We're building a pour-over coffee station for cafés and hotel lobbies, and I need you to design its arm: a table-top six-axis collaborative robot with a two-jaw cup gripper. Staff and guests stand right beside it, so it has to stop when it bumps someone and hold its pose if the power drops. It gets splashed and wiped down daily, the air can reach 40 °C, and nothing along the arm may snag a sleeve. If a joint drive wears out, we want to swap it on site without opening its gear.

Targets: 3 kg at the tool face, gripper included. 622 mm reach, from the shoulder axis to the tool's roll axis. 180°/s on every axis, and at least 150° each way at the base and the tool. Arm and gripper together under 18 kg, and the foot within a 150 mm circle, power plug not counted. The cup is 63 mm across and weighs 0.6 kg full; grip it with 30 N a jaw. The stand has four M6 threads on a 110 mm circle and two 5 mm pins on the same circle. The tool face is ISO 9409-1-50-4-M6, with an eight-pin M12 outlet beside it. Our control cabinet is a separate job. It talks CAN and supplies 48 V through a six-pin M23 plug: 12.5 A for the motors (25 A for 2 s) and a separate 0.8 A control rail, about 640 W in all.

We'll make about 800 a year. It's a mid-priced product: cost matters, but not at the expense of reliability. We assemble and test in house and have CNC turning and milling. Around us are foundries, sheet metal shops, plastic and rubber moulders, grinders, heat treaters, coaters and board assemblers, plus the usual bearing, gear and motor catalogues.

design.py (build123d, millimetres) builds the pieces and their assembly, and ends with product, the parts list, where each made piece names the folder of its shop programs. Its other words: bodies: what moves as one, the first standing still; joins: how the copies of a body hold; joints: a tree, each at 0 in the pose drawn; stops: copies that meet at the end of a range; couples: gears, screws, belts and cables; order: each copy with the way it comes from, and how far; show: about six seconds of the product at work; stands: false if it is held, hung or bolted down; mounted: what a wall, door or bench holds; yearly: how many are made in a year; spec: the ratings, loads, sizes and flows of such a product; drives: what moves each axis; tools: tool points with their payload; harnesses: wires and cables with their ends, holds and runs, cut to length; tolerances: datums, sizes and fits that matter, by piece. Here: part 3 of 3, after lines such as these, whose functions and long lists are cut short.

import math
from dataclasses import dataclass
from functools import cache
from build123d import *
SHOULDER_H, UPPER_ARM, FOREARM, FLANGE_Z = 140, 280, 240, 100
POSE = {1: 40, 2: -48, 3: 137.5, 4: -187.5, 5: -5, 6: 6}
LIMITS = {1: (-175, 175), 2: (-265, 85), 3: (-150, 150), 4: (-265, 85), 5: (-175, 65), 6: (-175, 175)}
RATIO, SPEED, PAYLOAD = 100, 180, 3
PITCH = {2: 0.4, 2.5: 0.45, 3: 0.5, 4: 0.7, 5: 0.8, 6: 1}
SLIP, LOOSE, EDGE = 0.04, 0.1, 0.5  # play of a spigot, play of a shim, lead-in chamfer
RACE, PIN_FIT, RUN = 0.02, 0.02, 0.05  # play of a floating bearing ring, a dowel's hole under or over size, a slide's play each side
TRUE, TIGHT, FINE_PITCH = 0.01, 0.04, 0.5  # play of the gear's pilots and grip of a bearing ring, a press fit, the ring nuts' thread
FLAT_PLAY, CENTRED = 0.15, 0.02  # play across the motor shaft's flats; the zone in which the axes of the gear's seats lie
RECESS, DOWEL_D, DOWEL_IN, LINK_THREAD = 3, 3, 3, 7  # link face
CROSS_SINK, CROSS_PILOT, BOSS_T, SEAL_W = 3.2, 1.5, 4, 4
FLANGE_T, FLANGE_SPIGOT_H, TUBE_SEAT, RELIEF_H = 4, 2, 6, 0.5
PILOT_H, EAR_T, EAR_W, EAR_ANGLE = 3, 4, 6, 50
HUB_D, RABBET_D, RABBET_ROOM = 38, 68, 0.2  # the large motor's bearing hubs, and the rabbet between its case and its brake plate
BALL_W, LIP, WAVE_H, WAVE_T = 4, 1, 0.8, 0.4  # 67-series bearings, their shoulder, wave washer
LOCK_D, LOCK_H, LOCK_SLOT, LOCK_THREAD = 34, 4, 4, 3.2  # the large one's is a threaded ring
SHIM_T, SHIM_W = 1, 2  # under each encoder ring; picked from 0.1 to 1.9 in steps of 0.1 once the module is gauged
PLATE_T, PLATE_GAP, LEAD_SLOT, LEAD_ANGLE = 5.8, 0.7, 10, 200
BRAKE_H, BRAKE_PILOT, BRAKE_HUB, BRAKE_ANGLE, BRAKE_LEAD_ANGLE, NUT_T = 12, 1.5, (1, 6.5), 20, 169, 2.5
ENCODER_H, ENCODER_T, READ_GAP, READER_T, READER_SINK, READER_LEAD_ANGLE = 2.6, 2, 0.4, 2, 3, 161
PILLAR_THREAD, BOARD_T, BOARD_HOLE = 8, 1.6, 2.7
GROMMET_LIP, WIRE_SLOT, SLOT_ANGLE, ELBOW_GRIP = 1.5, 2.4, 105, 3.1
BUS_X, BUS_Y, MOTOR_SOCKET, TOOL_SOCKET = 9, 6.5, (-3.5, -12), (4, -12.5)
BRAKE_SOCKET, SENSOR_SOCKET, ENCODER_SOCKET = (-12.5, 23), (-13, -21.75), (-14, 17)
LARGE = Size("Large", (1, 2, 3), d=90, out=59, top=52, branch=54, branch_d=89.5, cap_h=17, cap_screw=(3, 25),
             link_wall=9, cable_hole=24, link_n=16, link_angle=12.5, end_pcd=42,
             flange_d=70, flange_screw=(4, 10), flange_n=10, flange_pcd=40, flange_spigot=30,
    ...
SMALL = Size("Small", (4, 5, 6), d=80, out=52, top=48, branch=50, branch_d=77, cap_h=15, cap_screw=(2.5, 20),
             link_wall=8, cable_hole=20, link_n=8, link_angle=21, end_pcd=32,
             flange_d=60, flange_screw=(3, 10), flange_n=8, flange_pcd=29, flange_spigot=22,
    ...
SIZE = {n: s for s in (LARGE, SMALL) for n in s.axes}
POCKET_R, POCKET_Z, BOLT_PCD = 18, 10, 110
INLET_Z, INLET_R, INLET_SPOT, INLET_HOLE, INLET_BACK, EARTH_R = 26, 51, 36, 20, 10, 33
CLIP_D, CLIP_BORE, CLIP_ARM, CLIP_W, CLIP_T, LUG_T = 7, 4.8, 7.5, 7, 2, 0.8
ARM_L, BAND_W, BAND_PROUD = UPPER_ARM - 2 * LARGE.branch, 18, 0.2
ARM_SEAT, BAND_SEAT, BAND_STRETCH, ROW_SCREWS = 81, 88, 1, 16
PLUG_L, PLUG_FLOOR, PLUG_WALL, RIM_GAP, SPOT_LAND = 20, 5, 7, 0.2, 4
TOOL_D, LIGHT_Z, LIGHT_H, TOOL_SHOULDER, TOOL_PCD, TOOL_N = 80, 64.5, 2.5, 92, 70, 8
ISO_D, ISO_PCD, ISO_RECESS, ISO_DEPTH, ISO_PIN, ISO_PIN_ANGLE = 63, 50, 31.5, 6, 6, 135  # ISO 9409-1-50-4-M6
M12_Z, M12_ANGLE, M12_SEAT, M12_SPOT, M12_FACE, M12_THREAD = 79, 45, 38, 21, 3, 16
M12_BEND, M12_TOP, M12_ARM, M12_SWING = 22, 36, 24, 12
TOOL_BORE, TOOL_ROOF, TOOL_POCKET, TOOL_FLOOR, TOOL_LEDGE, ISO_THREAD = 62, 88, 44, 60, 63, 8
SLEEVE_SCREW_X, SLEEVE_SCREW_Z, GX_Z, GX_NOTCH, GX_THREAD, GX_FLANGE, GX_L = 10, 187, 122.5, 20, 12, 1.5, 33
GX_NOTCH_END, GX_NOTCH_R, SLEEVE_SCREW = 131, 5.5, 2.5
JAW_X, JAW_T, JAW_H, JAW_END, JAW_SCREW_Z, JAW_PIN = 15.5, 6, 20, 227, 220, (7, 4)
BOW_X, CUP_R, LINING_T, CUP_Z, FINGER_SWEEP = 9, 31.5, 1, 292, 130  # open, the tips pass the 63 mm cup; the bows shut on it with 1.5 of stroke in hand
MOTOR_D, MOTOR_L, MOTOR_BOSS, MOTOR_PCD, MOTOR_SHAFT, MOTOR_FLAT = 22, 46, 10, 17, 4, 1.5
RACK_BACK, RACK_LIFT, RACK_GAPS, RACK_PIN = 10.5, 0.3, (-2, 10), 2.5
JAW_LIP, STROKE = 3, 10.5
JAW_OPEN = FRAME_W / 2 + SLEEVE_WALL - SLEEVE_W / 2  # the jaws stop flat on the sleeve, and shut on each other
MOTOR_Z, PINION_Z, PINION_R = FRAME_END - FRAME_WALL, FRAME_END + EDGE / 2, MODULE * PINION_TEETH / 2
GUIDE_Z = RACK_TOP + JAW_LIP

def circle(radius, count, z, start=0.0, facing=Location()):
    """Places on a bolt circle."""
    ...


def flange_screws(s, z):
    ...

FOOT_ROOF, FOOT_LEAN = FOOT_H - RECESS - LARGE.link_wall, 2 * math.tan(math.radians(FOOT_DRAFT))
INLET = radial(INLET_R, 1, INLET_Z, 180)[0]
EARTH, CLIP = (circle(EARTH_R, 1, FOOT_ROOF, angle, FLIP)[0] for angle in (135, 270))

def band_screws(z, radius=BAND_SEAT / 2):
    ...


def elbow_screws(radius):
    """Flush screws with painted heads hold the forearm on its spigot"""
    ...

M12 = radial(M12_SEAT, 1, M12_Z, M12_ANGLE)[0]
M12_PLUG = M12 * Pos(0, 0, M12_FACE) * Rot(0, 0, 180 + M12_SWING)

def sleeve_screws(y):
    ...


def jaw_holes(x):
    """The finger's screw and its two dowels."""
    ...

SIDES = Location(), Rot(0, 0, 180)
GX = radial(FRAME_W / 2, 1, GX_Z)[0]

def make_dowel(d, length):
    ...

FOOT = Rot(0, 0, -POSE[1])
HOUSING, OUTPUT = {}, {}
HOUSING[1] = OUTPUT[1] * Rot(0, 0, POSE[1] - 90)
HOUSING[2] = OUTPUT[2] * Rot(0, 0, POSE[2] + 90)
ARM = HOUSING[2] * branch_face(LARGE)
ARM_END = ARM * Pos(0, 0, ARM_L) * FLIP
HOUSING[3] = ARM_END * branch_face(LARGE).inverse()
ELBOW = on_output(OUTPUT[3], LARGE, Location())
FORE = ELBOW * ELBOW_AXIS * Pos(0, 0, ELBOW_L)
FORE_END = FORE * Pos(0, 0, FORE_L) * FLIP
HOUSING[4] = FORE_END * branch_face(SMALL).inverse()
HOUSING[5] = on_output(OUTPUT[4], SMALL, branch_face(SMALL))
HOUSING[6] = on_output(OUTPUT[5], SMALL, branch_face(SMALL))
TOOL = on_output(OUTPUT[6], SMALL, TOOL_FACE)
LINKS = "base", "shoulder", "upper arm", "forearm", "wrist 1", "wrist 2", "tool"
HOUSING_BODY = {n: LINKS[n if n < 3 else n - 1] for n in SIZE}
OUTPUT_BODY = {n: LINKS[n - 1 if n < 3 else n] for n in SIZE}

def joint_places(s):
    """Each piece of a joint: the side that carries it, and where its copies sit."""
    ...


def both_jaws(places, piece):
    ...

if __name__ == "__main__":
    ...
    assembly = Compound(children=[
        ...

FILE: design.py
        *both_jaws(jaw_holes(JAW_X - 4)[1:], make_dowel(2, 8)),  # Finger dowel
    ])


# ================================================================ pieces
def xyz(frame, *point):
    return [round(v, 3) for v in (frame * Pos(*point or (0, 0, 0))).position]


def way(frame, *direction):
    return [round(v, 6) for v in (frame * Pos(*direction or (0, 0, 1))).position - frame.position]


def numbered(name, count, first=1):
    return [f"{name}-{first + k}" for k in range(count)]


def copies(n, *roles):
    """The names of these pieces' copies in joint n."""
    s, names = SIZE[n], []
    for role in roles:
        count = len(joint_places(s)[role][1])
        names += numbered(f"{s.name} {role}", count, s.axes.index(n) * count + 1)
    return names


def one(n, role):
    return copies(n, role)[0]


def made(name, material, finish, **more):
    return {name: {"folder": name.lower().replace(" ", "_"), "material": material, "finish": finish, **more}}


def unit(name, material, finish, grams, **more):
    return {"bought": name, "material": material, "finish": finish, "grams": grams, **more}


def screw(d, length, finish="blackened steel", standard="ISO4762"):
    return {"bought": f"{standard} M{d}x{length}", "finish": finish}


def threads(places, d, depth, pitch=None, male=False):
    return [{"male": male, "d": d, "pitch": pitch or PITCH[d], "from": xyz(p), "to": xyz(p, 0, 0, -depth)} for p in places]


def ring_nut(d, grams):
    return unit(f"slotted ring nut M{d} x {FINE_PITCH}, {NUT_T} thick", "stainless steel", "stainless steel", grams, threads=threads([Pos(0, 0, NUT_T)], d, NUT_T, FINE_PITCH))


def shim(d, grams):
    return unit(f"precision shim {d} x {d + 2 * SHIM_W}, from a set of 0.1 to 1.9 thick", "steel", "bright steel", grams)


def grommet(s, grip):
    return unit(f"slit rubber grommet, bore {grip}, for a {s.grommet_hole} mm hole, 1.6 mm panel", "rubber", "black rubber", 0.2)


WHITE, ALLOY, CAST = "#f1f0ec paint", "aluminium 6061-T6", "aluminium A356"


def joint_pieces(s):
    def pick(large, small):
        return large if s is LARGE else small

    gear = f"strain wave reducer, hollow high-torque cup component set {pick(20, 14)}, {RATIO} to 1, {pick(52, 10)} N m nominal, {s.rated} average"
    cross = f"bolted crossed roller bearing {s.tube_d} x {s.cross_d} x {s.cross_w}"
    motor = f"frameless torque motor {s.stator_d} x {s.stack} stack, bore {s.rotor_bore}, 48 V, {pick(1.0, 0.25)} N m continuous at {s.amps} A, with winding thermistor"
    brake = f"hollow spring-applied brake {pick(1.2, 0.3)} N m, 48 V, {s.brake_d} x {BRAKE_H}"
    ball = f"thin section ball bearing {pick(6705, 6704)}-2RS, {s.shaft_d} x {s.ball_d} x {BALL_W}"
    tube = f"thin section ball bearing {pick(6702, 6700)}-2RS, {s.tube_d} x {s.tube_bearing} x {BALL_W}"
    encoder = f"dual absolute magnetic encoder kit, rings {s.motor_ring} (17 bit) and {s.output_ring} (19 bit, two opposed heads), SPI, 3.3 V"
    bought = {
        "cap screw": screw(*s.cap_screw, "stainless steel"),
        "module screw": screw(3, 12),
        "module dowel": {"bought": f"ISO2338 {DOWEL_D}x10"},
        "output bearing outer ring": unit(cross, "bearing steel", "ground steel", pick(165, 125)),
        "output bearing inner ring": unit(cross, "bearing steel", "ground steel", pick(168, 74),
                                          threads=threads(circle(s.boss_pcd / 2, s.boss_n, s.boss_z), s.boss_screw[0], s.boss_thread)
                                          + threads(flange_screws(s, s.cross_z), s.flange_screw[0], s.flange_thread)),
        "bearing screw": screw(*s.cross_screw),
        "output seal": unit(f"rotary shaft seal {s.seal[0]} x {s.seal[1]} x {SEAL_W}, NBR", "rubber NBR", "black rubber", pick(4, 3)),
        "cable bush": unit(f"flanged polymer bush {s.bush_d - 2} x {s.bush_d} x 4", "acetal (POM)", "dark grey plastic", pick(0.4, 0.2)),
        "flange screw": screw(*s.flange_screw),
        "flange dowel": {"bought": f"ISO2338 {DOWEL_D}x14"},
        "link screw": screw(3, 10),
        "flexspline": unit(gear, "alloy steel", "bright steel", pick(42, 20)),
        "flexspline screw": screw(*s.boss_screw),
        "circular spline": unit(gear, "ductile iron", "grey steel", pick(95, 40)),
        "spline screw": screw(*s.spline_screw),
        "wave generator": unit(gear, "bearing steel", "bright steel", pick(78, 27)),
        "case screw": screw(*s.case_screw),
        "shaft seal": unit(f"rotary shaft seal {s.shaft_seal[0]} x {s.shaft_seal[1]} x {SEAL_W}, NBR", "rubber NBR", "black rubber", 2),
        "motor bearing outer ring": unit(ball, "bearing steel", "ground steel", pick(4, 3.3)),
        "motor bearing inner ring": unit(ball, "bearing steel", "ground steel", pick(3.5, 2.7)),
        "wave washer": unit(f"bearing preload wave washer {s.ball_d} x {WAVE_T}, free height {s.wave_free}", "spring steel", "blackened steel", 0.3, flexible=True),
        "shaft nut": ring_nut(s.end_d, pick(3, 2.5)),
        "stator": unit(motor, "laminated silicon steel", "steel", pick(322, 98)),
        "windings": unit(motor, "copper, potted", "copper", pick(45, 28)),
        "rotor": unit(motor, "steel ring with neodymium magnets", "nickel", pick(146, 48)),
        "brake": unit(brake, "steel", "zinc steel", pick(125, 90)),
        "brake disc": unit(brake, "steel hub with friction lining", "dark grey steel", pick(18, 12)),
        "brake screw": screw(2.5, 18),
        "tube bearing outer ring": unit(tube, "bearing steel", "ground steel", pick(2, 1.1)),
        "tube bearing inner ring": unit(tube, "bearing steel", "ground steel", pick(1.6, 0.8)),
        "motor ring shim": shim(s.end_d, pick(1.3, 1)),
        "output ring shim": shim(s.neck_d, pick(0.8, 0.5)),
        "motor encoder ring": unit(f"motor ring of the {encoder}", "steel with bonded ferrite", "dark grey steel", pick(21, 15)),
        "output encoder ring": unit(f"output ring of the {encoder}", "steel with bonded ferrite", "dark grey steel", pick(6, 4)),
        "tube nut": ring_nut(s.neck_d, pick(2, 1.3)),
        "encoder reader": unit(f"read heads of the {encoder}", "aluminium", "black anodised aluminium", pick(18, 14)),
        "pillar": unit(f"male-female hexagon standoff M2.5 x {s.pillar_h} + {s.pillar_stud}, {s.pillar_af} across flats, brass", "brass", "brass", 2,
                       threads=threads([Location()], 2.5, s.pillar_stud, male=True) + threads([Pos(0, 0, s.pillar_h)], 2.5, PILLAR_THREAD)),
        "board screw": screw(2.5, 6, "zinc steel"),
    }
    hub_thread = pick({"threads": threads([Pos(0, 0, s.floor_z + LOCK_H)], LOCK_D, LOCK_THREAD, FINE_PITCH)}, {})
    lock_thread = pick({"threads": threads([Pos(0, 0, LOCK_H)], LOCK_D, NUT_T, FINE_PITCH, True)}, {})
    return {
        **made(f"{s.name} housing", CAST, WHITE),
        **made(f"{s.name} cap", "PC-ABS", "#f1f0ec plastic"),
        **made(f"{s.name} cap ring", "silicone", "#f0560f plastic"),
        **made(f"{s.name} seam seal", "rubber NBR", "black rubber"),
        **made(f"{s.name} output flange", "aluminium 7075-T6", "dark grey anodised aluminium"),
        **made(f"{s.name} gear case", ALLOY, "aluminium"),
        **made(f"{s.name} cable tube", "stainless steel 304", "stainless steel"),
        **made(f"{s.name} motor case", ALLOY, "aluminium", **hub_thread),
        **made(f"{s.name} motor shaft", "steel C45", "blackened steel"),
        **made(f"{s.name} shaft sleeve", "bearing steel 100Cr6", "ground steel"),
        **made(f"{s.name} bearing retainer", "stainless steel 304", "stainless steel", **lock_thread),
        **made(f"{s.name} brake plate", ALLOY, "aluminium"),
        **made(f"{s.name} drive board", "FR4", "green plastic"),
        **{f"{s.name} {role}": entry for role, entry in bought.items()},
    }


ANGLED_PLUG = "field-wireable elbow plug M12, A-coded, 8 poles, 30 V, 2 A"
GEAR_MOTOR = "brushless servo gear motor 22 mm with built-in controller and power-off brake, planetary, 24 V, 60 rpm, 0.8 N m"
PIECES = {
    **made("Foot", CAST, WHITE),
    **made("Foot cover", "aluminium 5052-H32", "aluminium"),
    "Cover screw": screw(3, 6),
    "Base socket": unit("circular connector M23, 6 pins, panel, sealed square flange, 250 V, 20 A", "brass", "nickel", 45),
    "Inlet screw": screw(2.5, 8, "stainless steel"),
    "Earth screw": screw(3, 6, "zinc steel"),
    "Foot clip": unit("nylon P-clip 4.8 mm, M3", "PA6", "black plastic", 0.2),
    "Clip screw": screw(3, 6, "zinc steel"),
    **joint_pieces(LARGE),
    **joint_pieces(SMALL),
    "Small retainer screw": screw(2, 5),
    "Large grommet": grommet(LARGE, LARGE.grip),
    "Elbow grommet": grommet(LARGE, ELBOW_GRIP),
    "Small grommet": grommet(SMALL, SMALL.grip),
    "Zero mark screw": screw(3, 3, standard="ISO4026"),
    **made("Upper arm tube", CAST, WHITE),
    **made("Elbow tube end", ALLOY, "aluminium"),
    **made("Grey band", "silicone", "#8d9096 plastic"),
    "Band screw": screw(4, 10, standard="ISO10642"),
    "Upper arm screw": screw(4, 16),
    **made("Elbow", CAST, WHITE),
    **made("Forearm tube", CAST, WHITE),
    "Elbow screw": screw(4, 10, WHITE, "ISO10642"),
    "Forearm screw": screw(3, 14),
    "Tube end dowel": {"bought": f"ISO2338 {DOWEL_D}x10"},
    **made("Tool base", ALLOY, "anodised aluminium"),
    **made("Tool board", "FR4", "green plastic"),
    "Tool grommet": grommet(SMALL, SMALL.grip),
    "Tool board screw": screw(2.5, 6, "zinc steel"),
    **made("Light ring", "PC", "#b4f5d2 plastic"),
    "Tool dowel": {"bought": f"ISO2338 {DOWEL_D}x10"},
    **made("Tool flange", ALLOY, "anodised aluminium"),
    "Tool flange screw": screw(3, 30),
    "Tool socket": unit("circular connector M12 A, 8 pins, screw-in, 30 V, 2 A", "brass", "nickel", 14,
                        threads=threads([Location()], M12_THREAD, 7, 1.5, True) + threads([Pos(0, 0, M12_FACE)], 12, 8, 1)),
    "Angled plug nut": unit(ANGLED_PLUG, "brass", "nickel", 12, threads=threads([Location()], 12, 7, 1, True)),
    "Angled plug": unit(ANGLED_PLUG, "PA6", "black plastic", 14),
    **made("Gripper adapter", ALLOY, WHITE),
    "Adapter screw": screw(6, 10),
    "Adapter dowel": {"bought": f"ISO2338 {ISO_PIN}x12"},
    **made("Gripper frame", ALLOY, "dark grey anodised aluminium"),
    "Frame screw": screw(3, 16),
    **made("Gripper sleeve", "aluminium 6063-T6", WHITE),
    "Sleeve screw": unit(f"cross-recessed countersunk screw M{SLEEVE_SCREW} x 8, A2", "stainless steel", "stainless steel", 0.3,
                         threads=threads([Pos(0, 0, -1.1)], SLEEVE_SCREW, 6.9, male=True)),
    "Gripper socket": unit("GX aviation connector, 12 mm screw-in socket, 5 pins, 125 V, 3 A", "zinc", "nickel", 6,
                           threads=threads([Location()], GX_THREAD, 7, 1, True) + threads([Pos(0, 0, 8)], GX_THREAD, 6.5, 1, True)),
    "Gripper plug": unit("GX aviation plug GX12-5, 5 contacts, 5 mm cable, 125 V, 3 A", "zinc", "nickel", 12, threads=threads([Pos(0, 0, 8)], GX_THREAD, 5.5, 1)),
    "Gripper motor": unit(GEAR_MOTOR, "steel", "steel", 85, threads=threads(circle(MOTOR_PCD / 2, 2, MOTOR_Z, 90), 2, 4)),
    "Gripper motor shaft": unit(GEAR_MOTOR, "steel", "bright steel", 3),
    "Gripper motor screw": screw(2, 8),
    **made("Pinion", "steel C45", "blackened steel"),
    **made("Guide bar", "stainless steel 420", "ground steel"),
    "Guide screw": screw(3, 8, "stainless steel"),
    **made("Jaw", "stainless steel 420", "stainless steel"),
    **made("Rack", "brass C360", "brass"),
    "Rack screw": screw(2, 5),
    "Rack dowel": {"bought": f"ISO2338 {RACK_PIN}x6"},
    **made("Finger", "aluminium 7075-T6", "anodised aluminium"),
    **made("Finger lining", "silicone", "#8d9096 plastic"),
    "Finger screw": screw(4, 10),
    "Finger dowel": {"bought": "ISO2338 2x8"},
}

# ================================================================ bodies, joins and joints
JAWS = {1: "right jaw", 2: "left jaw"}
GROMMETS = dict(zip(SIZE, [*numbered("Large grommet", 2), "Elbow grommet-1", *numbered("Small grommet", 3)]))
BODIES = {
    "base": ["Foot-1", "Foot cover-1", *numbered("Cover screw", 4), "Base socket-1", *numbered("Inlet screw", 4),
             "Earth screw-1", "Foot clip-1", "Clip screw-1"],
    "shoulder": [],
    "upper arm": ["Upper arm tube-1", "Elbow tube end-1", "Grey band-1", *numbered("Band screw", ROW_SCREWS),
                  *numbered("Upper arm screw", 2 * LARGE.flange_n), *numbered("Tube end dowel", 2)],
    "forearm": ["Elbow-1", "Forearm tube-1", *numbered("Elbow screw", ROW_SCREWS),
                *numbered("Forearm screw", SMALL.flange_n), "Tube end dowel-3", "Zero mark screw-1"],
    "wrist 1": ["Zero mark screw-2"],
    "wrist 2": ["Zero mark screw-3"],
    "tool": ["Tool base-1", "Tool board-1", "Tool grommet-1", *numbered("Tool board screw", 4), "Light ring-1", "Tool dowel-1", "Tool flange-1",
             *numbered("Tool flange screw", TOOL_N), "Tool socket-1", "Angled plug nut-1", "Angled plug-1", "Gripper adapter-1",
             *numbered("Adapter screw", 2), "Adapter dowel-1", "Gripper frame-1", *numbered("Frame screw", 4), "Gripper sleeve-1",
             *numbered("Sleeve screw", 4), "Gripper socket-1", "Gripper plug-1", "Gripper motor-1", *numbered("Gripper motor screw", 2),
             "Guide bar-1", *numbered("Guide screw", 2)],
    **{f"J{n} rotor": [] for n in SIZE},
    "pinion": ["Gripper motor shaft-1", "Pinion-1"],
    **{body: [f"{name}-{k}" for name in ("Jaw", "Rack", "Finger", "Finger lining", "Finger screw")]
       + [c for name in ("Rack screw", "Rack dowel", "Finger dowel") for c in numbered(name, 2, 2 * k - 1)] for k, body in JAWS.items()},
}
for n, s in SIZE.items():
    BODIES[HOUSING_BODY[n]].append(GROMMETS[n])
    for role, (side, _) in joint_places(s).items():
        BODIES[{"housing": HOUSING_BODY[n], "output": OUTPUT_BODY[n], "rotor": f"J{n} rotor"}[side]] += copies(n, role)


def joint_joins(n):
    """The front motor bearing is clamped on both rings. The rear one floats in the brake plate, and the tube bearing on the cable tube."""
    pairs = [("output seal", "output bearing outer ring", "press"), ("flange dowel", "output flange", "press"), ("cable bush", "output flange", "press"),
             ("cable tube", "output flange", "press"), ("module dowel", "gear case", "press"), ("shaft seal", "motor case", "press"),
             ("stator", "motor case", "glue"), ("rotor", "motor shaft", "glue"), ("motor bearing inner ring", "motor shaft", "press"),
             ("tube bearing outer ring", "motor shaft", "press"), ("seam seal", "housing", "glue")]
    return [[c, one(n, other), how] for role, other, how in pairs for c in copies(n, role)] + [[one(n, "motor bearing outer ring"), one(n, "motor case"), "press"]]


# Screws and ring nuts take thread locker, and the metal faces of links and gear cases a flange sealant; neither is listed
# Only the caps' screws go in dry, at 0.15 N m (small: 0.12); the squeezed ring keeps them tight.
JOINS = [
    *[join for n in SIZE for join in joint_joins(n)],
    ["Light ring-1", "Tool base-1", "glue"], ["Tool dowel-1", "Tool base-1", "press"],  # the ring is bedded in neutral silicone
    ["Tube end dowel-1", "Upper arm tube-1", "press"], ["Tube end dowel-2", "Elbow tube end-1", "press"], ["Tube end dowel-3", "Forearm tube-1", "press"],
    ["Adapter dowel-1", "Gripper adapter-1", "press"], ["Pinion-1", "Gripper motor shaft-1", "glue"],
    *[[dowel, f"Rack-{k}", "press"] for k in JAWS for dowel in numbered("Rack dowel", 2, 2 * k - 1)],
    *[[dowel, f"Jaw-{k}", "glue"] for k in JAWS for dowel in numbered("Finger dowel", 2, 2 * k - 1)],
    *[[f"Finger lining-{k}", f"Finger-{k}", "glue"] for k in JAWS],
]


def joint_tolerances(s):
    """The wave generator has no coupling, so the seats that centre it in the gear, all but the front bearing's H7, are held to IT6. So is the cable tube's, which keeps the output encoder's zero."""
    def seat(d, z, size):
        return {"at": [d / 2, 0, z], "size": size, "position": CENTRED}

    pilot_z = s.case_z - PILOT_H / 2
    bores = {s.cup_room: s.cross_top + CROSS_PILOT / 2, s.pilot_d: pilot_z, s.spline_d: s.spline_z + s.spline_w / 2}
    # The brake plate carries the shaft's rear bearing. Its fit on the case is cut in one chucking with each piece's bearing seat.
    if s is LARGE:
        fit_z, fit_sizes = s.case_top + PILOT_H / 2, ((RABBET_D - TRUE, "js6"), (RABBET_D, "H6"))
    else:
        fit_z, fit_sizes = s.plate_z, ((s.stator_seat, "H6"), (s.stator_seat - TRUE, "js6"))
    on_case, on_plate = ({"at": [d / 2, 0, fit_z], "size": size} for d, size in fit_sizes)
    pilot = {"at": [(s.pilot_d - TRUE) / 2, 0, pilot_z], "size": "js6"}
    seats = {"gear case": [seat(d, z, "H6") for d, z in bores.items()],
             "motor case": [pilot, seat(s.ball_d - TRUE, s.front_z + BALL_W / 2, "H7"), on_case],
             "brake plate": [on_plate, seat(s.ball_d + RACE, s.plate_z + BALL_W / 2, "H6")],
             "motor shaft": [seat(s.end_d, s.spline_top, "h6")],
             "output flange": [seat(s.tube_d - RACE - TIGHT, s.tube_z + TUBE_SEAT / 2, "H6")]}
    bands = {f"{s.name} {role}": {"features": features} for role, features in seats.items()}
    # The motor case is gauged from the ears' seat and the pilot, which locate it in the gear case.
    bands[f"{s.name} motor case"]["datums"] = [xyz(Rot(0, 0, EAR_ANGLE), s.pilot_d / 2 + EDGE, 0, s.case_z), pilot["at"]]
    return bands


AXIS = {n: {"at": xyz(HOUSING[n]), "axis": way(HOUSING[n], 0, 0, 1 if n < 4 else -1)} for n in SIZE}
RACK_MM = math.radians(PINION_R)  # a degree of the pinion
JOINTS = [
    *[{"name": f"J{n}", "type": "hinge", "on": LINKS[n - 1], "moves": LINKS[n], **AXIS[n], "range": [end - POSE[n] for end in LIMITS[n]]} for n in SIZE],
    *[{"name": f"J{n} rotor", "type": "hinge", "on": HOUSING_BODY[n], "moves": f"J{n} rotor", **AXIS[n]} for n in SIZE],
    {"name": "grip", "type": "hinge", "on": "tool", "moves": "pinion", "at": xyz(TOOL, 0, 0, PINION_Z), "axis": way(TOOL), "range": [JAW_OPEN / RACK_MM, STROKE / RACK_MM]},
    *[{"name": body, "type": "slide", "on": "tool", "moves": body, "at": xyz(TOOL * side, JAW_X, 0, GUIDE_Z), "axis": way(TOOL * side, -1, 0, 0),
       "range": [JAW_OPEN, STROKE]} for body, side in zip(JAWS.values(), SIDES)],
]
STOPS = [{"joint": "grip", "at": JAW_OPEN / RACK_MM, "between": ["Jaw-1", "Gripper sleeve-1"]}, {"joint": "grip", "at": STROKE / RACK_MM, "between": ["Jaw-1", "Jaw-2"]}]
COUPLES = [
    *[{"follows": f"J{n} rotor", "drive": f"J{n}", "ratio": RATIO if n < 3 else -RATIO, "between": copies(n, "wave generator", "flexspline"), "unit": True} for n in SIZE],
    *[{"follows": body, "drive": "grip", "ratio": RACK_MM, "between": [f"Rack-{k}", "Pinion-1"]} for k, body in JAWS.items()],
]
# The motors are rated as they run here, shut in their joints.
# The gears set the limits; the 90 mm barrel takes none larger than size 20. The payload includes the gripper.
# The gripper's 0.8 N m puts 80 N on each rack, of which the greased slide leaves 40 at the cup, and 30 at a friction of 0.2.
DRIVES = [
    *[{"joint": f"J{n}", "by": copies(n, "stator", "rotor"), "rated": s.rated, "peak": s.peak, "speed": SPEED, "brake": True} for n, s in SIZE.items()],
    {"joint": "grip", "by": ["Gripper motor-1", "Gripper motor shaft-1"], "rated": 0.8, "peak": 1, "speed": 340, "brake": True},
]


# ================================================================ order of assembly
def put(names, frame, travel):
    """These copies come in along the frame's z; a negative travel brings them from below."""
    return {"put": names, "from": way(frame, 0, 0, math.copysign(1, travel)), "travel": abs(travel)}


def fit(n, travel, *steps):
    """One step along joint n's axis for each piece, pair of rings or group."""
    return [put([f"@J{n} {step[1:]}"] if step[0] == "@" else copies(n, *step.split(" + ")), HOUSING[n], travel) for step in steps]


def group(name, first, *steps):
    return {"group": name, "steps": [{"put": first}, *steps]}


def module(n):
    """A sealed drive from output flange to board. It is run in and calibrated on the bench, and fitted or changed whole.
    Each encoder ring's seat is gauged from the brake's back, and its shim picked for a read gap within 0.05."""
    frame = HOUSING[n]
    front, rear = zip(copies(n, "motor bearing outer ring"), copies(n, "motor bearing inner ring"))
    front_nut, rear_nut = copies(n, "shaft nut")
    rotor_way, retainer = (-60, ["bearing retainer"]) if SIZE[n] is LARGE else (60, ["bearing retainer", "retainer screw"])
    return [
        group(f"J{n} shaft", copies(n, "motor shaft"), *fit(n, rotor_way, "rotor"), put(list(rear), frame, 40),
              *fit(n, 20, "tube bearing outer ring + tube bearing inner ring")),
        # a tube through the seal's seat backs the front bearing's inner ring while the shaft is pressed in
        group(f"J{n} motor", copies(n, "motor case"), put(list(front), frame, 60),
              *fit(n, 80, *retainer, "stator + windings", "@shaft", "wave washer", "brake plate", "pillar"),
              *fit(n, -30, "shaft seal", "shaft sleeve", "wave generator"), put([front_nut], frame, -20)),
        group(f"J{n} output", copies(n, "output flange"), *fit(n, 20, "cable tube"), *fit(n, -20, "cable bush", "flange dowel")),
        group(f"J{n} module", copies(n, "gear case"), *fit(n, -40, "output bearing outer ring + output bearing inner ring", "bearing screw", "output seal"),
              *fit(n, 60, "module dowel", "flexspline", "flexspline screw", "circular spline", "spline screw"), *fit(n, -130, "@output", "flange screw"),
              *fit(n, 90, "@motor", "case screw", "brake + brake disc", "motor ring shim", "motor encoder ring"), put([rear_nut], frame, 30),
              *fit(n, 90, "output ring shim", "output encoder ring", "tube nut", "encoder reader", "brake screw"),
              *fit(n, 90, "drive board", "board screw"), put([GROMMETS[n]], frame, 10)),
    ]


def on_link(n):
    """The module's output flange is screwed to its link while the housing is still off."""
    return [*fit(n, 20, "@module"), *fit(n, 140, "link screw")]


def in_housing(n, name, travel):
    """Housing and module slide together, and are screwed from the cap's side."""
    return [put([f"@{name}"], HOUSING[n], travel), *fit(n, 90, "module screw")]


def sealed(n):
    return put(copies(n, "seam seal"), HOUSING[n], -20)


def marked(n):
    return put([f"Zero mark screw-{SMALL.axes.index(n) + 1}"], HOUSING[n], -20)


def tube_end_steps(name, dowel, screws, frame):
    return [group(name.lower(), [f"{name}-1"], put([f"Tube end dowel-{dowel}"], frame, -20)), put([f"@{name.lower()}"], frame, 30), put(screws, frame, 200)]


def jaw_steps(k, side):
    frame, across = TOOL * side, TOOL * side * Rot(0, 90, 0)
    return [group(JAWS[k], [f"Rack-{k}"], put(numbered("Rack dowel", 2, 2 * k - 1), frame, 20), put([f"Jaw-{k}"], frame, 20),
                  put(numbered("Rack screw", 2, 2 * k - 1), frame, -20)),
            put([f"@{JAWS[k]}"], across, 45), put(numbered("Finger dowel", 2, 2 * k - 1), across, 20)]


ORDER = [
    *[step for n in SIZE for step in module(n)],
    {"put": ["Foot-1"]}, put(["Base socket-1"], FOOT * INLET, 40), put(numbered("Inlet screw", 4), FOOT * INLET, 40),
    put(["Foot clip-1"], FOOT, -80), put(["Earth screw-1", "Clip screw-1"], FOOT, -80),
    *on_link(1),
    group("shoulder", copies(1, "housing"), sealed(1), *on_link(2)), *in_housing(1, "shoulder", 140),
    group("elbow housing", copies(3, "housing"), sealed(3),
          *tube_end_steps("Elbow tube end", 2, numbered("Upper arm screw", LARGE.flange_n, LARGE.flange_n + 1), ARM_END)),
    group("upper arm", copies(2, "housing"), sealed(2), *tube_end_steps("Upper arm tube", 1, numbered("Upper arm screw", LARGE.flange_n), ARM),
          put(["@elbow housing"], ARM, 40), *[put([name], ARM_END * place, 20) for name, place in zip(numbered("Band screw", ROW_SCREWS), band_screws(0))],
          {"put": ["Grey band-1"], "in_place": "opened"}),  # a closed band, stretched over the J3 housing
    *in_housing(2, "upper arm", 140),
    group("wrist housing", copies(4, "housing"), sealed(4), marked(4), *tube_end_steps("Forearm tube", 3, numbered("Forearm screw", SMALL.flange_n), FORE_END)),
    group("forearm", ["Elbow-1"], put(["@wrist housing"], FORE, 40),
          *[put([name], FORE * place, 15) for name, place in zip(numbered("Elbow screw", ROW_SCREWS), elbow_screws(0))], *on_link(3)),
    *in_housing(3, "forearm", -140),
    group("wrist 1", copies(5, "housing"), sealed(5), marked(5), *on_link(4)), *in_housing(4, "wrist 1", -120),
    group("wrist 2", copies(6, "housing"), sealed(6), marked(6), *on_link(5)), *in_housing(5, "wrist 2", -120),
    group("tool base", ["Tool base-1"], put(["Tool dowel-1"], TOOL, 20), *on_link(6)), *in_housing(6, "tool base", -120),
    put(["Tool board-1"], TOOL, 20), put(numbered("Tool board screw", 4), TOOL, 20), put(["Tool grommet-1"], TOOL, 10), put(["Light ring-1"], TOOL, 20),
    group("tool flange", ["Tool flange-1"], put(["Tool socket-1"], TOOL * M12, 30)), put(["@tool flange"], TOOL, 30),
    put(numbered("Tool flange screw", TOOL_N), TOOL, 50),
    *[step for n in SIZE for step in fit(n, 30, "cap ring", "cap", "cap screw")],
    put(["Foot cover-1"], FOOT, -20), put(numbered("Cover screw", 4), FOOT, -20),
    group("gripper", ["Gripper frame-1"],
          put(["Gripper motor-1", "Gripper motor shaft-1"], TOOL, -100), put(numbered("Gripper motor screw", 2), TOOL, 30),
          put(["Pinion-1"], TOOL, 20), group("slide", ["Guide bar-1"], *[step for k, side in zip(JAWS, SIDES) for step in jaw_steps(k, side)]),
          put(["@slide"], TOOL, 20), put(numbered("Guide screw", 2), TOOL, 40),
          put(["Gripper socket-1"], TOOL * GX, 30), put(["Gripper adapter-1"], TOOL, -20), put(numbered("Frame screw", 4), TOOL, -30),
          put(["Adapter dowel-1"], TOOL, -20), put(["Gripper sleeve-1"], TOOL, 130),
          *[put([name], TOOL * place, 20) for name, place in zip(numbered("Sleeve screw", 4), sleeve_screws(0))],
          *[step for k, side in zip(JAWS, SIDES) for step in (
              {"put": [f"Finger-{k}"], "path": [way(TOOL * side, -5, 0, 0), way(TOOL, 0, 0, 40)]},
              put([f"Finger screw-{k}"], TOOL * side * Rot(0, 90, 0), 20),
              put([f"Finger lining-{k}"], TOOL * side * Rot(0, -FINGER_SWEEP / 2, 0), 20))]),
    put(["@gripper"], TOOL, 30), put(numbered("Adapter screw", 2), TOOL, 30),
    put(["Angled plug nut-1", "Angled plug-1"], TOOL * M12, 30), put(["Gripper plug-1"], TOOL * GX, 30),
]

# ================================================================ wiring
# Rails: the control box gives two, both of 48 V, which go from the base socket from board to board.
#   +48V, 12.5 A without end and 25 A for 2 s, behind a 15 A fuse, feeds the six bridges and the tool. J3's board passes it on to the wrist
#   through an 8 A time-lag fuse, behind which all supply wires are AWG20.
#   CONTROL, 0.8 A behind a 2 A fuse, feeds each drive's 3.3 V, its gate driver's 12 V and its brake. The tool board gives the gripper 24 V, 0.8 A.
# Stop: two channels. The drives brake the arm, then the box opens each rail with monitored contacts of its own, and discharges both.
#   The loss of either rail takes the torque off and lets the brakes fall. At each start CONTROL comes first and every drive checks
#   that +48V is still dead, which finds a welded contact or a short between the rails.
# Freeing a person: with CONTROL alone, from the box or a battery, a cap is unscrewed and the button on the board lifts that joint's brake. No motor has power.
# Braking energy goes back along +48V to the box's chopper and 200 W resistor, from 51 V. Each drive measures the rail and has a suppressor.
# Each motor: three leads to J3 of its drive board, six MOSFETs; 7.5 A without end and 12 at the peak (large), 2 and 5 (small).
#   Its brake goes to J4, its thermistor to J5 and its encoders to J6.
# Gripper: RS-485 and 24 V through the M12 socket and the outside lead. Its brake keeps the cup when the rails fall.
# Earth: from the base socket to the foot's screw, and to each link through its board's first pillar (large: all four, which also carry off the bridge's heat).
# The bus through a joint is part of its module: it is threaded, pinned and tested on the bench, and its finished far plug is dropped
#   through the link's cable hole as the module goes on. It is tied with the joint at the middle of its range.
COLOURS = {"+48V": "red", "GND": "black", "PE": "green-yellow", "CANH": "white", "CANL": "blue", "CONTROL": "orange"}
BUS_PINS = {LARGE: "+48V GND PE CANH CANL +48V GND CONTROL - WRIST", SMALL: "+48V GND PE CANH CANL CONTROL"}
FOOT_PINS, WRIST_AMPS = "+48V GND PE CANH +48V GND CONTROL CANL", 5.9
ENCODER_LINES = {"+3V3": "red", "GND": "black", "SCK": "yellow", "MISO": "green", "MOSI": "blue", "CS1": "white", "CS2": "grey"}
TOOL_LINES = {"DI0": "white", "+24V": "brown", "RS485_A": "green", "RS485_B": "yellow", "DO0": "grey", "DO1": "pink", "GND": "blue", "DI1": "red"}  # IEC 61076-2-101 colours
GRIPPER_LINES, TOOL_AMPS = ("+24V", "GND", "RS485_A", "RS485_B"), {"+24V": 0.8, "GND": 0.8}
FREE = {LARGE: {"hub": 64, "side": 29, "motor": 44, "sensor": 70, "brake": 58, "encoder": 48},
        SMALL: {"hub": 54, "side": 20, "motor": 45, "sensor": 71, "brake": 54, "encoder": 43}}
EITHER = {"keyed": "either bus socket takes either plug without harm", "amps": 8.5}


def socket(n, ref, **more):
    return {"board": one(n, "drive board"), "ref": ref, **more}


def hub(n, pins=None):
    """Pins, end, hold and dressed run of the bus that leaves joint n through its cable tube, and the points on its way out.
    Its plug and tail stand up along the axis while the housing's ledge passes, and are bent over and plugged in from the cap's side."""
    s, frame, name = SIZE[n], HOUSING[n], f"J{n} hub"
    z = s.board_z + BOARD_T
    points = [xyz(frame, s.board_r + 1, s.socket_y, z + 4), xyz(frame, s.board_r + 1, 0, z + 9.5), xyz(frame, 0, 0, z + 10)]
    return (pins or BUS_PINS[s], {name: socket(n, "J1", after=one(n, "module screw"), fitted_in_place=True, **EITHER)},
            {f"{name} grommet": {"by": GROMMETS[n], "at": xyz(frame, 0, 0, s.board_z + BOARD_T / 2), "along": way(frame)}},
            [name, FREE[s]["hub"], *points, f"{name} grommet"], [xyz(frame), xyz(frame, 0, 0, s.flange_z)])


def flank(n):
    """The same for the bus that runs down beside the motor and out through the branch."""
    s, frame, name, after = SIZE[n], HOUSING[n], f"J{n} side", one(n, "module screw")
    points = [xyz(frame, s.board_r + 1.5, -s.socket_y, s.board_z + BOARD_T + 4), xyz(frame, s.board_r + 2.5, -1, s.board_z + 2)]
    return (BUS_PINS[s], {name: socket(n, "J2", after=after, **EITHER)},
            {f"{name} tie": {"tie": one(n, "pillar"), "at": xyz(frame, s.board_r + 2, 0, s.board_z - 2.3 - s.grip), "along": way(frame), "after": after}},
            [name, FREE[s]["side"], *points, f"{name} tie"], [xyz(frame, (s.case_d + s.bore) / 4, 0, 10), xyz(frame, s.branch - RECESS - 3, 0, 0)])


def tool_end():
    z = TOOL_LEDGE + BOARD_T
    points = [xyz(TOOL, -23, TOOL_SOCKET[1], z + 4), xyz(TOOL, -23, 0, z + 12), xyz(TOOL, 0, 0, z + 13)]
    return (BUS_PINS[SMALL], {"tool": {"board": "Tool board-1", "ref": "J1", "after": "Tool grommet-1"}},
            {"tool grommet": {"by": "Tool grommet-1", "at": xyz(TOOL, 0, 0, TOOL_LEDGE + BOARD_T / 2), "along": way(TOOL), "after": "Tool grommet-1"}},
            ["tool", 57, *points, "tool grommet"], [])


def foot_plug(toward, mate):
    """The inline pair between the base socket's own leads and the base bus."""
    return {"by": "Micro-Fit 2x4", "at": xyz(FOOT, 0, 0, INLET_Z - 4), "out": way(FOOT, toward, 0, 0), "row": way(FOOT, 0, 1, 0), "mates": mate, "amps": 8.5}

def foot_end():
    y, z = CLIP_ARM - EARTH_R, FOOT_ROOF - CLIP_D / 2
    return (FOOT_PINS, {"foot": foot_plug(1, "Base socket.bus")},
            {"foot clip": {"by": "Foot clip-1", "at": xyz(FOOT, 0, y, z), "along": way(FOOT, 1, 0, 0)}},
            ["foot", 89, xyz(FOOT, 30, 0, INLET_Z - 4), xyz(FOOT, 20, y, z), "foot clip"],
            [xyz(FOOT, -24, -18, FOOT_ROOF - 14), xyz(FOOT, -12, -4, FOOT_ROOF - 32), xyz(FOOT, 0, 0, FOOT_ROOF - 12)])


def cups(frame, radius, count, z):
    return {str(k): xyz(frame * place) for k, place in enumerate(circle(radius, count, z), 1)}


def bus_wires(near, near_pins, far, far_pins, gauge, amps, control_amps, doubled):
    """Up to the elbow, +48V and GND have two wires and two contacts each."""
    load, wires = {"+48V": amps, "GND": amps + control_amps, "CONTROL": control_amps}, []
    for net, colour in COLOURS.items():
        here, there = ([pin for pin, name in enumerate(pins.split(), 1) if name.endswith(net)] for pins in (near_pins, far_pins))
        count = 2 if doubled and net in ("+48V", "GND") else 1 if net != "CONTROL" or control_amps else 0
        wires += [[near_pins.split()[here[-k] - 1], f"{near}.{here[-k]}", f"{far}.{there[-k]}",
                   f"AWG{gauge if net in ('+48V', 'GND', 'PE') else 26} {colour} PTFE", round(load.get(net, 0) / count, 2)] for k in range(count)]
    return wires


def bus(name, first, length, last, after, gauge, amps, control_amps, *between, **cover):
    """Loose, fine-stranded PTFE wires from one board to the next; they twist along the joint's axis."""
    (pins, ends, holds, run, out), (far_pins, far_ends, far_holds, far_run, far_out) = first, last
    return {"name": name, "after": after, "ends": ends | far_ends, "holds": holds | far_holds,
            "runs": [{"via": run, "dressed": True}, {"via": [run[-1], length, *out, *between, *far_out[::-1], far_run[-1]], **cover},
                     {"via": far_run, "dressed": True}],
            "wires": bus_wires(run[0], pins, far_run[0], far_pins, gauge, amps, control_amps, gauge == 18)}


def leads(n):
    """The leads of motor, brake and encoder come up through the notches of the drive board, inside its rim, so that the housing's ledge clears them."""
    s, frame, after = SIZE[n], HOUSING[n], one(n, "board screw")
    slot, coil, head = (frame * Rot(0, 0, angle) for angle in (LEAD_ANGLE, BRAKE_LEAD_ANGLE, READER_LEAD_ANGLE))
    z, r, winding_z, coil_z, head_z = s.board_z + BOARD_T, s.board_r - 2, s.stack_top + 2.2, s.brake_z + 8, s.shaft_top + 1.5

    def lead(role, place, radius, height, pitch=1.5):
        return {"on": one(n, role), "by": "lead", "at": xyz(place, radius, 0, height), "out": way(place, 1, 0, 0), "row": way(place, 0, 1, 0), "pitch": pitch}

    def dressed(*via):
        return {"via": list(via), "dressed": True}

    if s is LARGE:  # its leads leave the end windings along the axis
        motor, rise = lead("windings", slot, s.stator_d / 2 - 3, s.stack_top + s.winding) | {"out": way(slot)}, xyz(slot, r - 0.3, 0, s.plate_top + 3)
    else:
        motor, rise = lead("windings", slot, s.stator_d / 2 - 2, winding_z), xyz(slot, r - 0.3, 0, winding_z)
    return [{"name": f"J{n} motor", "after": after,
             "ends": {"motor": motor, "drive": socket(n, "J3", amps=8.5 if s is LARGE else 7), "sensor": socket(n, "J5")},
             "runs": [dressed("motor", FREE[s]["motor"], rise, xyz(slot, r - 0.3, 0, z + 3), "drive"),
                      dressed("motor", FREE[s]["sensor"], rise, xyz(frame, 0.5 - r, -6.5, s.board_z - 4), xyz(frame, 0.5 - r, -6.5, z + 10),
                              xyz(frame, *SENSOR_SOCKET, z + 11), "sensor")],
             "wires": [*[[net, f"motor.{pin}", f"drive.{pin}", f"AWG{18 if s is LARGE else 22} {colour} PTFE", s.amps]
                         for pin, (net, colour) in enumerate(zip("UVW", ("yellow", "red", "black")), 1)],
                       ["T_MOTOR", "motor.4", "sensor.1", "AWG30 white PTFE", 0], ["GND", "motor.5", "sensor.2", "AWG30 grey PTFE", 0]]},
            {"name": f"J{n} brake", "after": after, "ends": {"coil": lead("brake", coil, s.brake_d / 2, coil_z), "drive": socket(n, "J4")},
             "runs": [dressed("coil", FREE[s]["brake"], xyz(coil, r, 0, coil_z), xyz(coil, r, 0, z + 11), xyz(frame, -21, 19, z + 11.5), xyz(frame, *BRAKE_SOCKET, z + 11.5), "drive")],
             "wires": [["CONTROL", "coil.1", "drive.1", "AWG26 orange PTFE", 0.1], ["BRAKE", "coil.2", "drive.2", "AWG26 black PTFE", 0.1]]},
            {"name": f"J{n} encoder", "after": after, "ends": {"heads": lead("encoder reader", head, s.brake_d / 2, head_z, 0.7), "drive": socket(n, "J6")},
             "runs": [dressed("heads", FREE[s]["encoder"], xyz(head, r, 0, head_z), xyz(head, r, 0, z + 11), xyz(frame, *ENCODER_SOCKET, z + 11.5), "drive")],
             "wires": [[net, f"heads.{pin}", f"drive.{pin}", f"AWG30 {colour} PTFE", 0.1 if pin < 3 else 0] for pin, (net, colour) in enumerate(ENCODER_LINES.items(), 1)]}]


WRIST_PINS = BUS_PINS[LARGE].replace("+48V", "-").replace("WRIST", "WRIST>+48V")
HARNESSES = [
    {"name": "Base socket", "after": "Earth screw-1",
     "ends": {"inlet": {"on": "Base socket-1", "by": "solder", "at": xyz(FOOT * INLET, 0, 0, -INLET_BACK), "out": way(FOOT * INLET, 0, 0, -1),
                        "pins": cups(FOOT * INLET, 5.5, 6, -INLET_BACK)},
              "earth": {"on": "Earth screw-1", "by": "ring M3", "at": xyz(FOOT * EARTH), "out": way(FOOT * EARTH, -1, 0, 0), "row": way(FOOT * EARTH)},
              "bus": foot_plug(-1, "Base bus.foot")},
     "runs": [["inlet", 34, "bus"], ["inlet", 75, xyz(FOOT, -18, 10, INLET_Z + 6), xyz(FOOT, -8, 12, FOOT_ROOF - 12), "earth"]],
     "wires": [*bus_wires("inlet", BUS_PINS[SMALL], "bus", FOOT_PINS, 18, 12.5, 0.8, True), ["PE", "inlet.3", "earth.1", "AWG18 green-yellow PTFE", 0]]},
    bus("Base bus", foot_end(), 290, hub(1), one(1, "link screw"), 18, 12.5, 0.8),
    bus("Shoulder bus", flank(1), 188, hub(2), one(2, "link screw"), 18, 12.5, 0.65),
    bus("Upper arm bus", flank(2), 308, flank(3), "Grey band-1", 18, 12.5, 0.5, xyz(ARM, 0, 0, ARM_L / 2), cover="ties"),
    bus("Forearm bus", hub(3, WRIST_PINS), 408, flank(4), one(3, "link screw"), 20, WRIST_AMPS, 0.4, xyz(ELBOW, 16, 0, -38), xyz(FORE), xyz(FORE_END, 0, 0, PLUG_L)),
    bus("Wrist 1 bus", hub(4), 170, flank(5), one(4, "link screw"), 20, 4.1, 0.25),
    bus("Wrist 2 bus", hub(5), 170, flank(6), one(5, "link screw"), 20, 2.3, 0.12),
    bus("Tool bus", hub(6), 126, tool_end(), one(6, "link screw"), 20, 0.5, 0),
    *[harness for n in SIZE for harness in leads(n)],
    {"name": "Tool socket", "after": "Light ring-1",
     "ends": {"board": {"board": "Tool board-1", "ref": "J2"},
              "socket": {"on": "Tool socket-1", "by": "lead", "at": xyz(TOOL * M12, 0, 0, -11), "out": way(TOOL * M12, 0, 0, -1), "pins": cups(TOOL * M12, 2.75, 8, -11)}},
     "runs": [["board", 95, xyz(TOOL, -6, 8, 84), xyz(TOOL, 0, -14, 85), xyz(TOOL, 16, -12, 83), xyz(TOOL, 10, 6, M12_Z), "socket"]],
     "wires": [[net, f"board.{pin}", f"socket.{pin}", f"AWG26 {colour} PTFE", TOOL_AMPS.get(net, 0.1)] for pin, (net, colour) in enumerate(TOOL_LINES.items(), 1)]},
    {"name": "Gripper motor", "after": "Gripper socket-1",
     "ends": {"socket": {"on": "Gripper socket-1", "by": "solder", "at": xyz(TOOL * GX, 0, 0, -9), "out": way(TOOL * GX, 0, 0, -1), "pins": cups(TOOL * GX, 2.5, 4, -9)},
              "motor": {"on": "Gripper motor-1", "by": "lead", "at": xyz(TOOL, -4, 0, MOTOR_Z - MOTOR_L), "out": way(TOOL, 0, 0, -1), "row": way(TOOL, 0, 1, 0), "pitch": 1}},
     "runs": [["socket", 26, "motor"]],
     "wires": [[net, f"socket.{pin}", f"motor.{pin}", f"AWG26 {TOOL_LINES[net]} PTFE", TOOL_AMPS.get(net, 0.1)] for pin, net in enumerate(GRIPPER_LINES, 1)]},
    {"name": "Gripper lead",
     "ends": {"arm": {"on": "Tool socket-1", "drawn": "Angled plug-1", "by": "M12 8", "at": xyz(TOOL * M12_PLUG, M12_ARM, 0, M12_BEND), "out": way(TOOL * M12_PLUG, 1, 0, 0)},
              "gripper": {"on": "Gripper socket-1", "drawn": "Gripper plug-1", "by": "M12 5", "at": xyz(TOOL * GX, 0, 0, GX_L), "out": way(TOOL * GX)}},
     "runs": [["arm", 86, xyz(TOOL, 59, 36, 119), xyz(TOOL, 74, 19, 125), xyz(TOOL, 69, 4, 123), "gripper"]],
     "cables": [{"kind": "4x0.25 black flexible cable", "d": 5, "from": "arm", "to": "gripper",
                 "cores": [[net, str(list(TOOL_LINES).index(net) + 1), str(pin), TOOL_LINES[net], TOOL_AMPS.get(net, 0.1)] for pin, net in enumerate(GRIPPER_LINES, 1)]}]},
]

# ================================================================ the product
product = {
    "name": "Six-axis collaborative arm, 3 kg, with cup gripper",
    "yearly": 800,
    "pieces": PIECES,
    "bodies": BODIES,
    "joins": JOINS,
    "tolerances": joint_tolerances(LARGE) | joint_tolerances(SMALL),
    "joints": JOINTS,
    "stops": STOPS,
    "couples": COUPLES,
    "drives": DRIVES,
    "tools": [{"on": "Tool flange-1", "at": xyz(TOOL, 0, 0, FLANGE_Z), "payload_kg": PAYLOAD}],
    "harnesses": HARNESSES,
    "order": ORDER,
    "show": [{"move": {"grip": STROKE / RACK_MM}, "seconds": 0.5},
             {"move": {"J2": -22, "J3": -25, "J4": 47}, "seconds": 1.2},
             {"move": {"J1": 55, "J2": -12, "J3": -60, "J4": 80, "J5": -25}, "seconds": 1.4},
             {"move": {"J6": 100}, "seconds": 1},
             {"move": {"J6": 0}, "seconds": 0.9},
             {"move": {"J1": 0, "J2": 0, "J3": 0, "J4": 0, "J5": 0}, "seconds": 1.6},
             {"move": {"grip": 0}, "seconds": 0.4}],
    "stands": False,
    "mounted": ["Foot-1"],
    # 15 kg of arm and an estimated 0.5 kg of gripper
    "spec": {"grams": 15500, "volts": 48, "watts": 640, "mates": [["Tool flange-1", f"PCD {ISO_PCD}"], ["Foot-1", f"PCD {BOLT_PCD}"]],
             "work": [{"drive": "grip", "by": "motor", "out": JAWS[1], "travel": STROKE, "newtons": 30, "rated": 800}],
             "loads": [{"joint": f"J{n}", "newton_metres": s.peak} for n, s in SIZE.items()]},
}
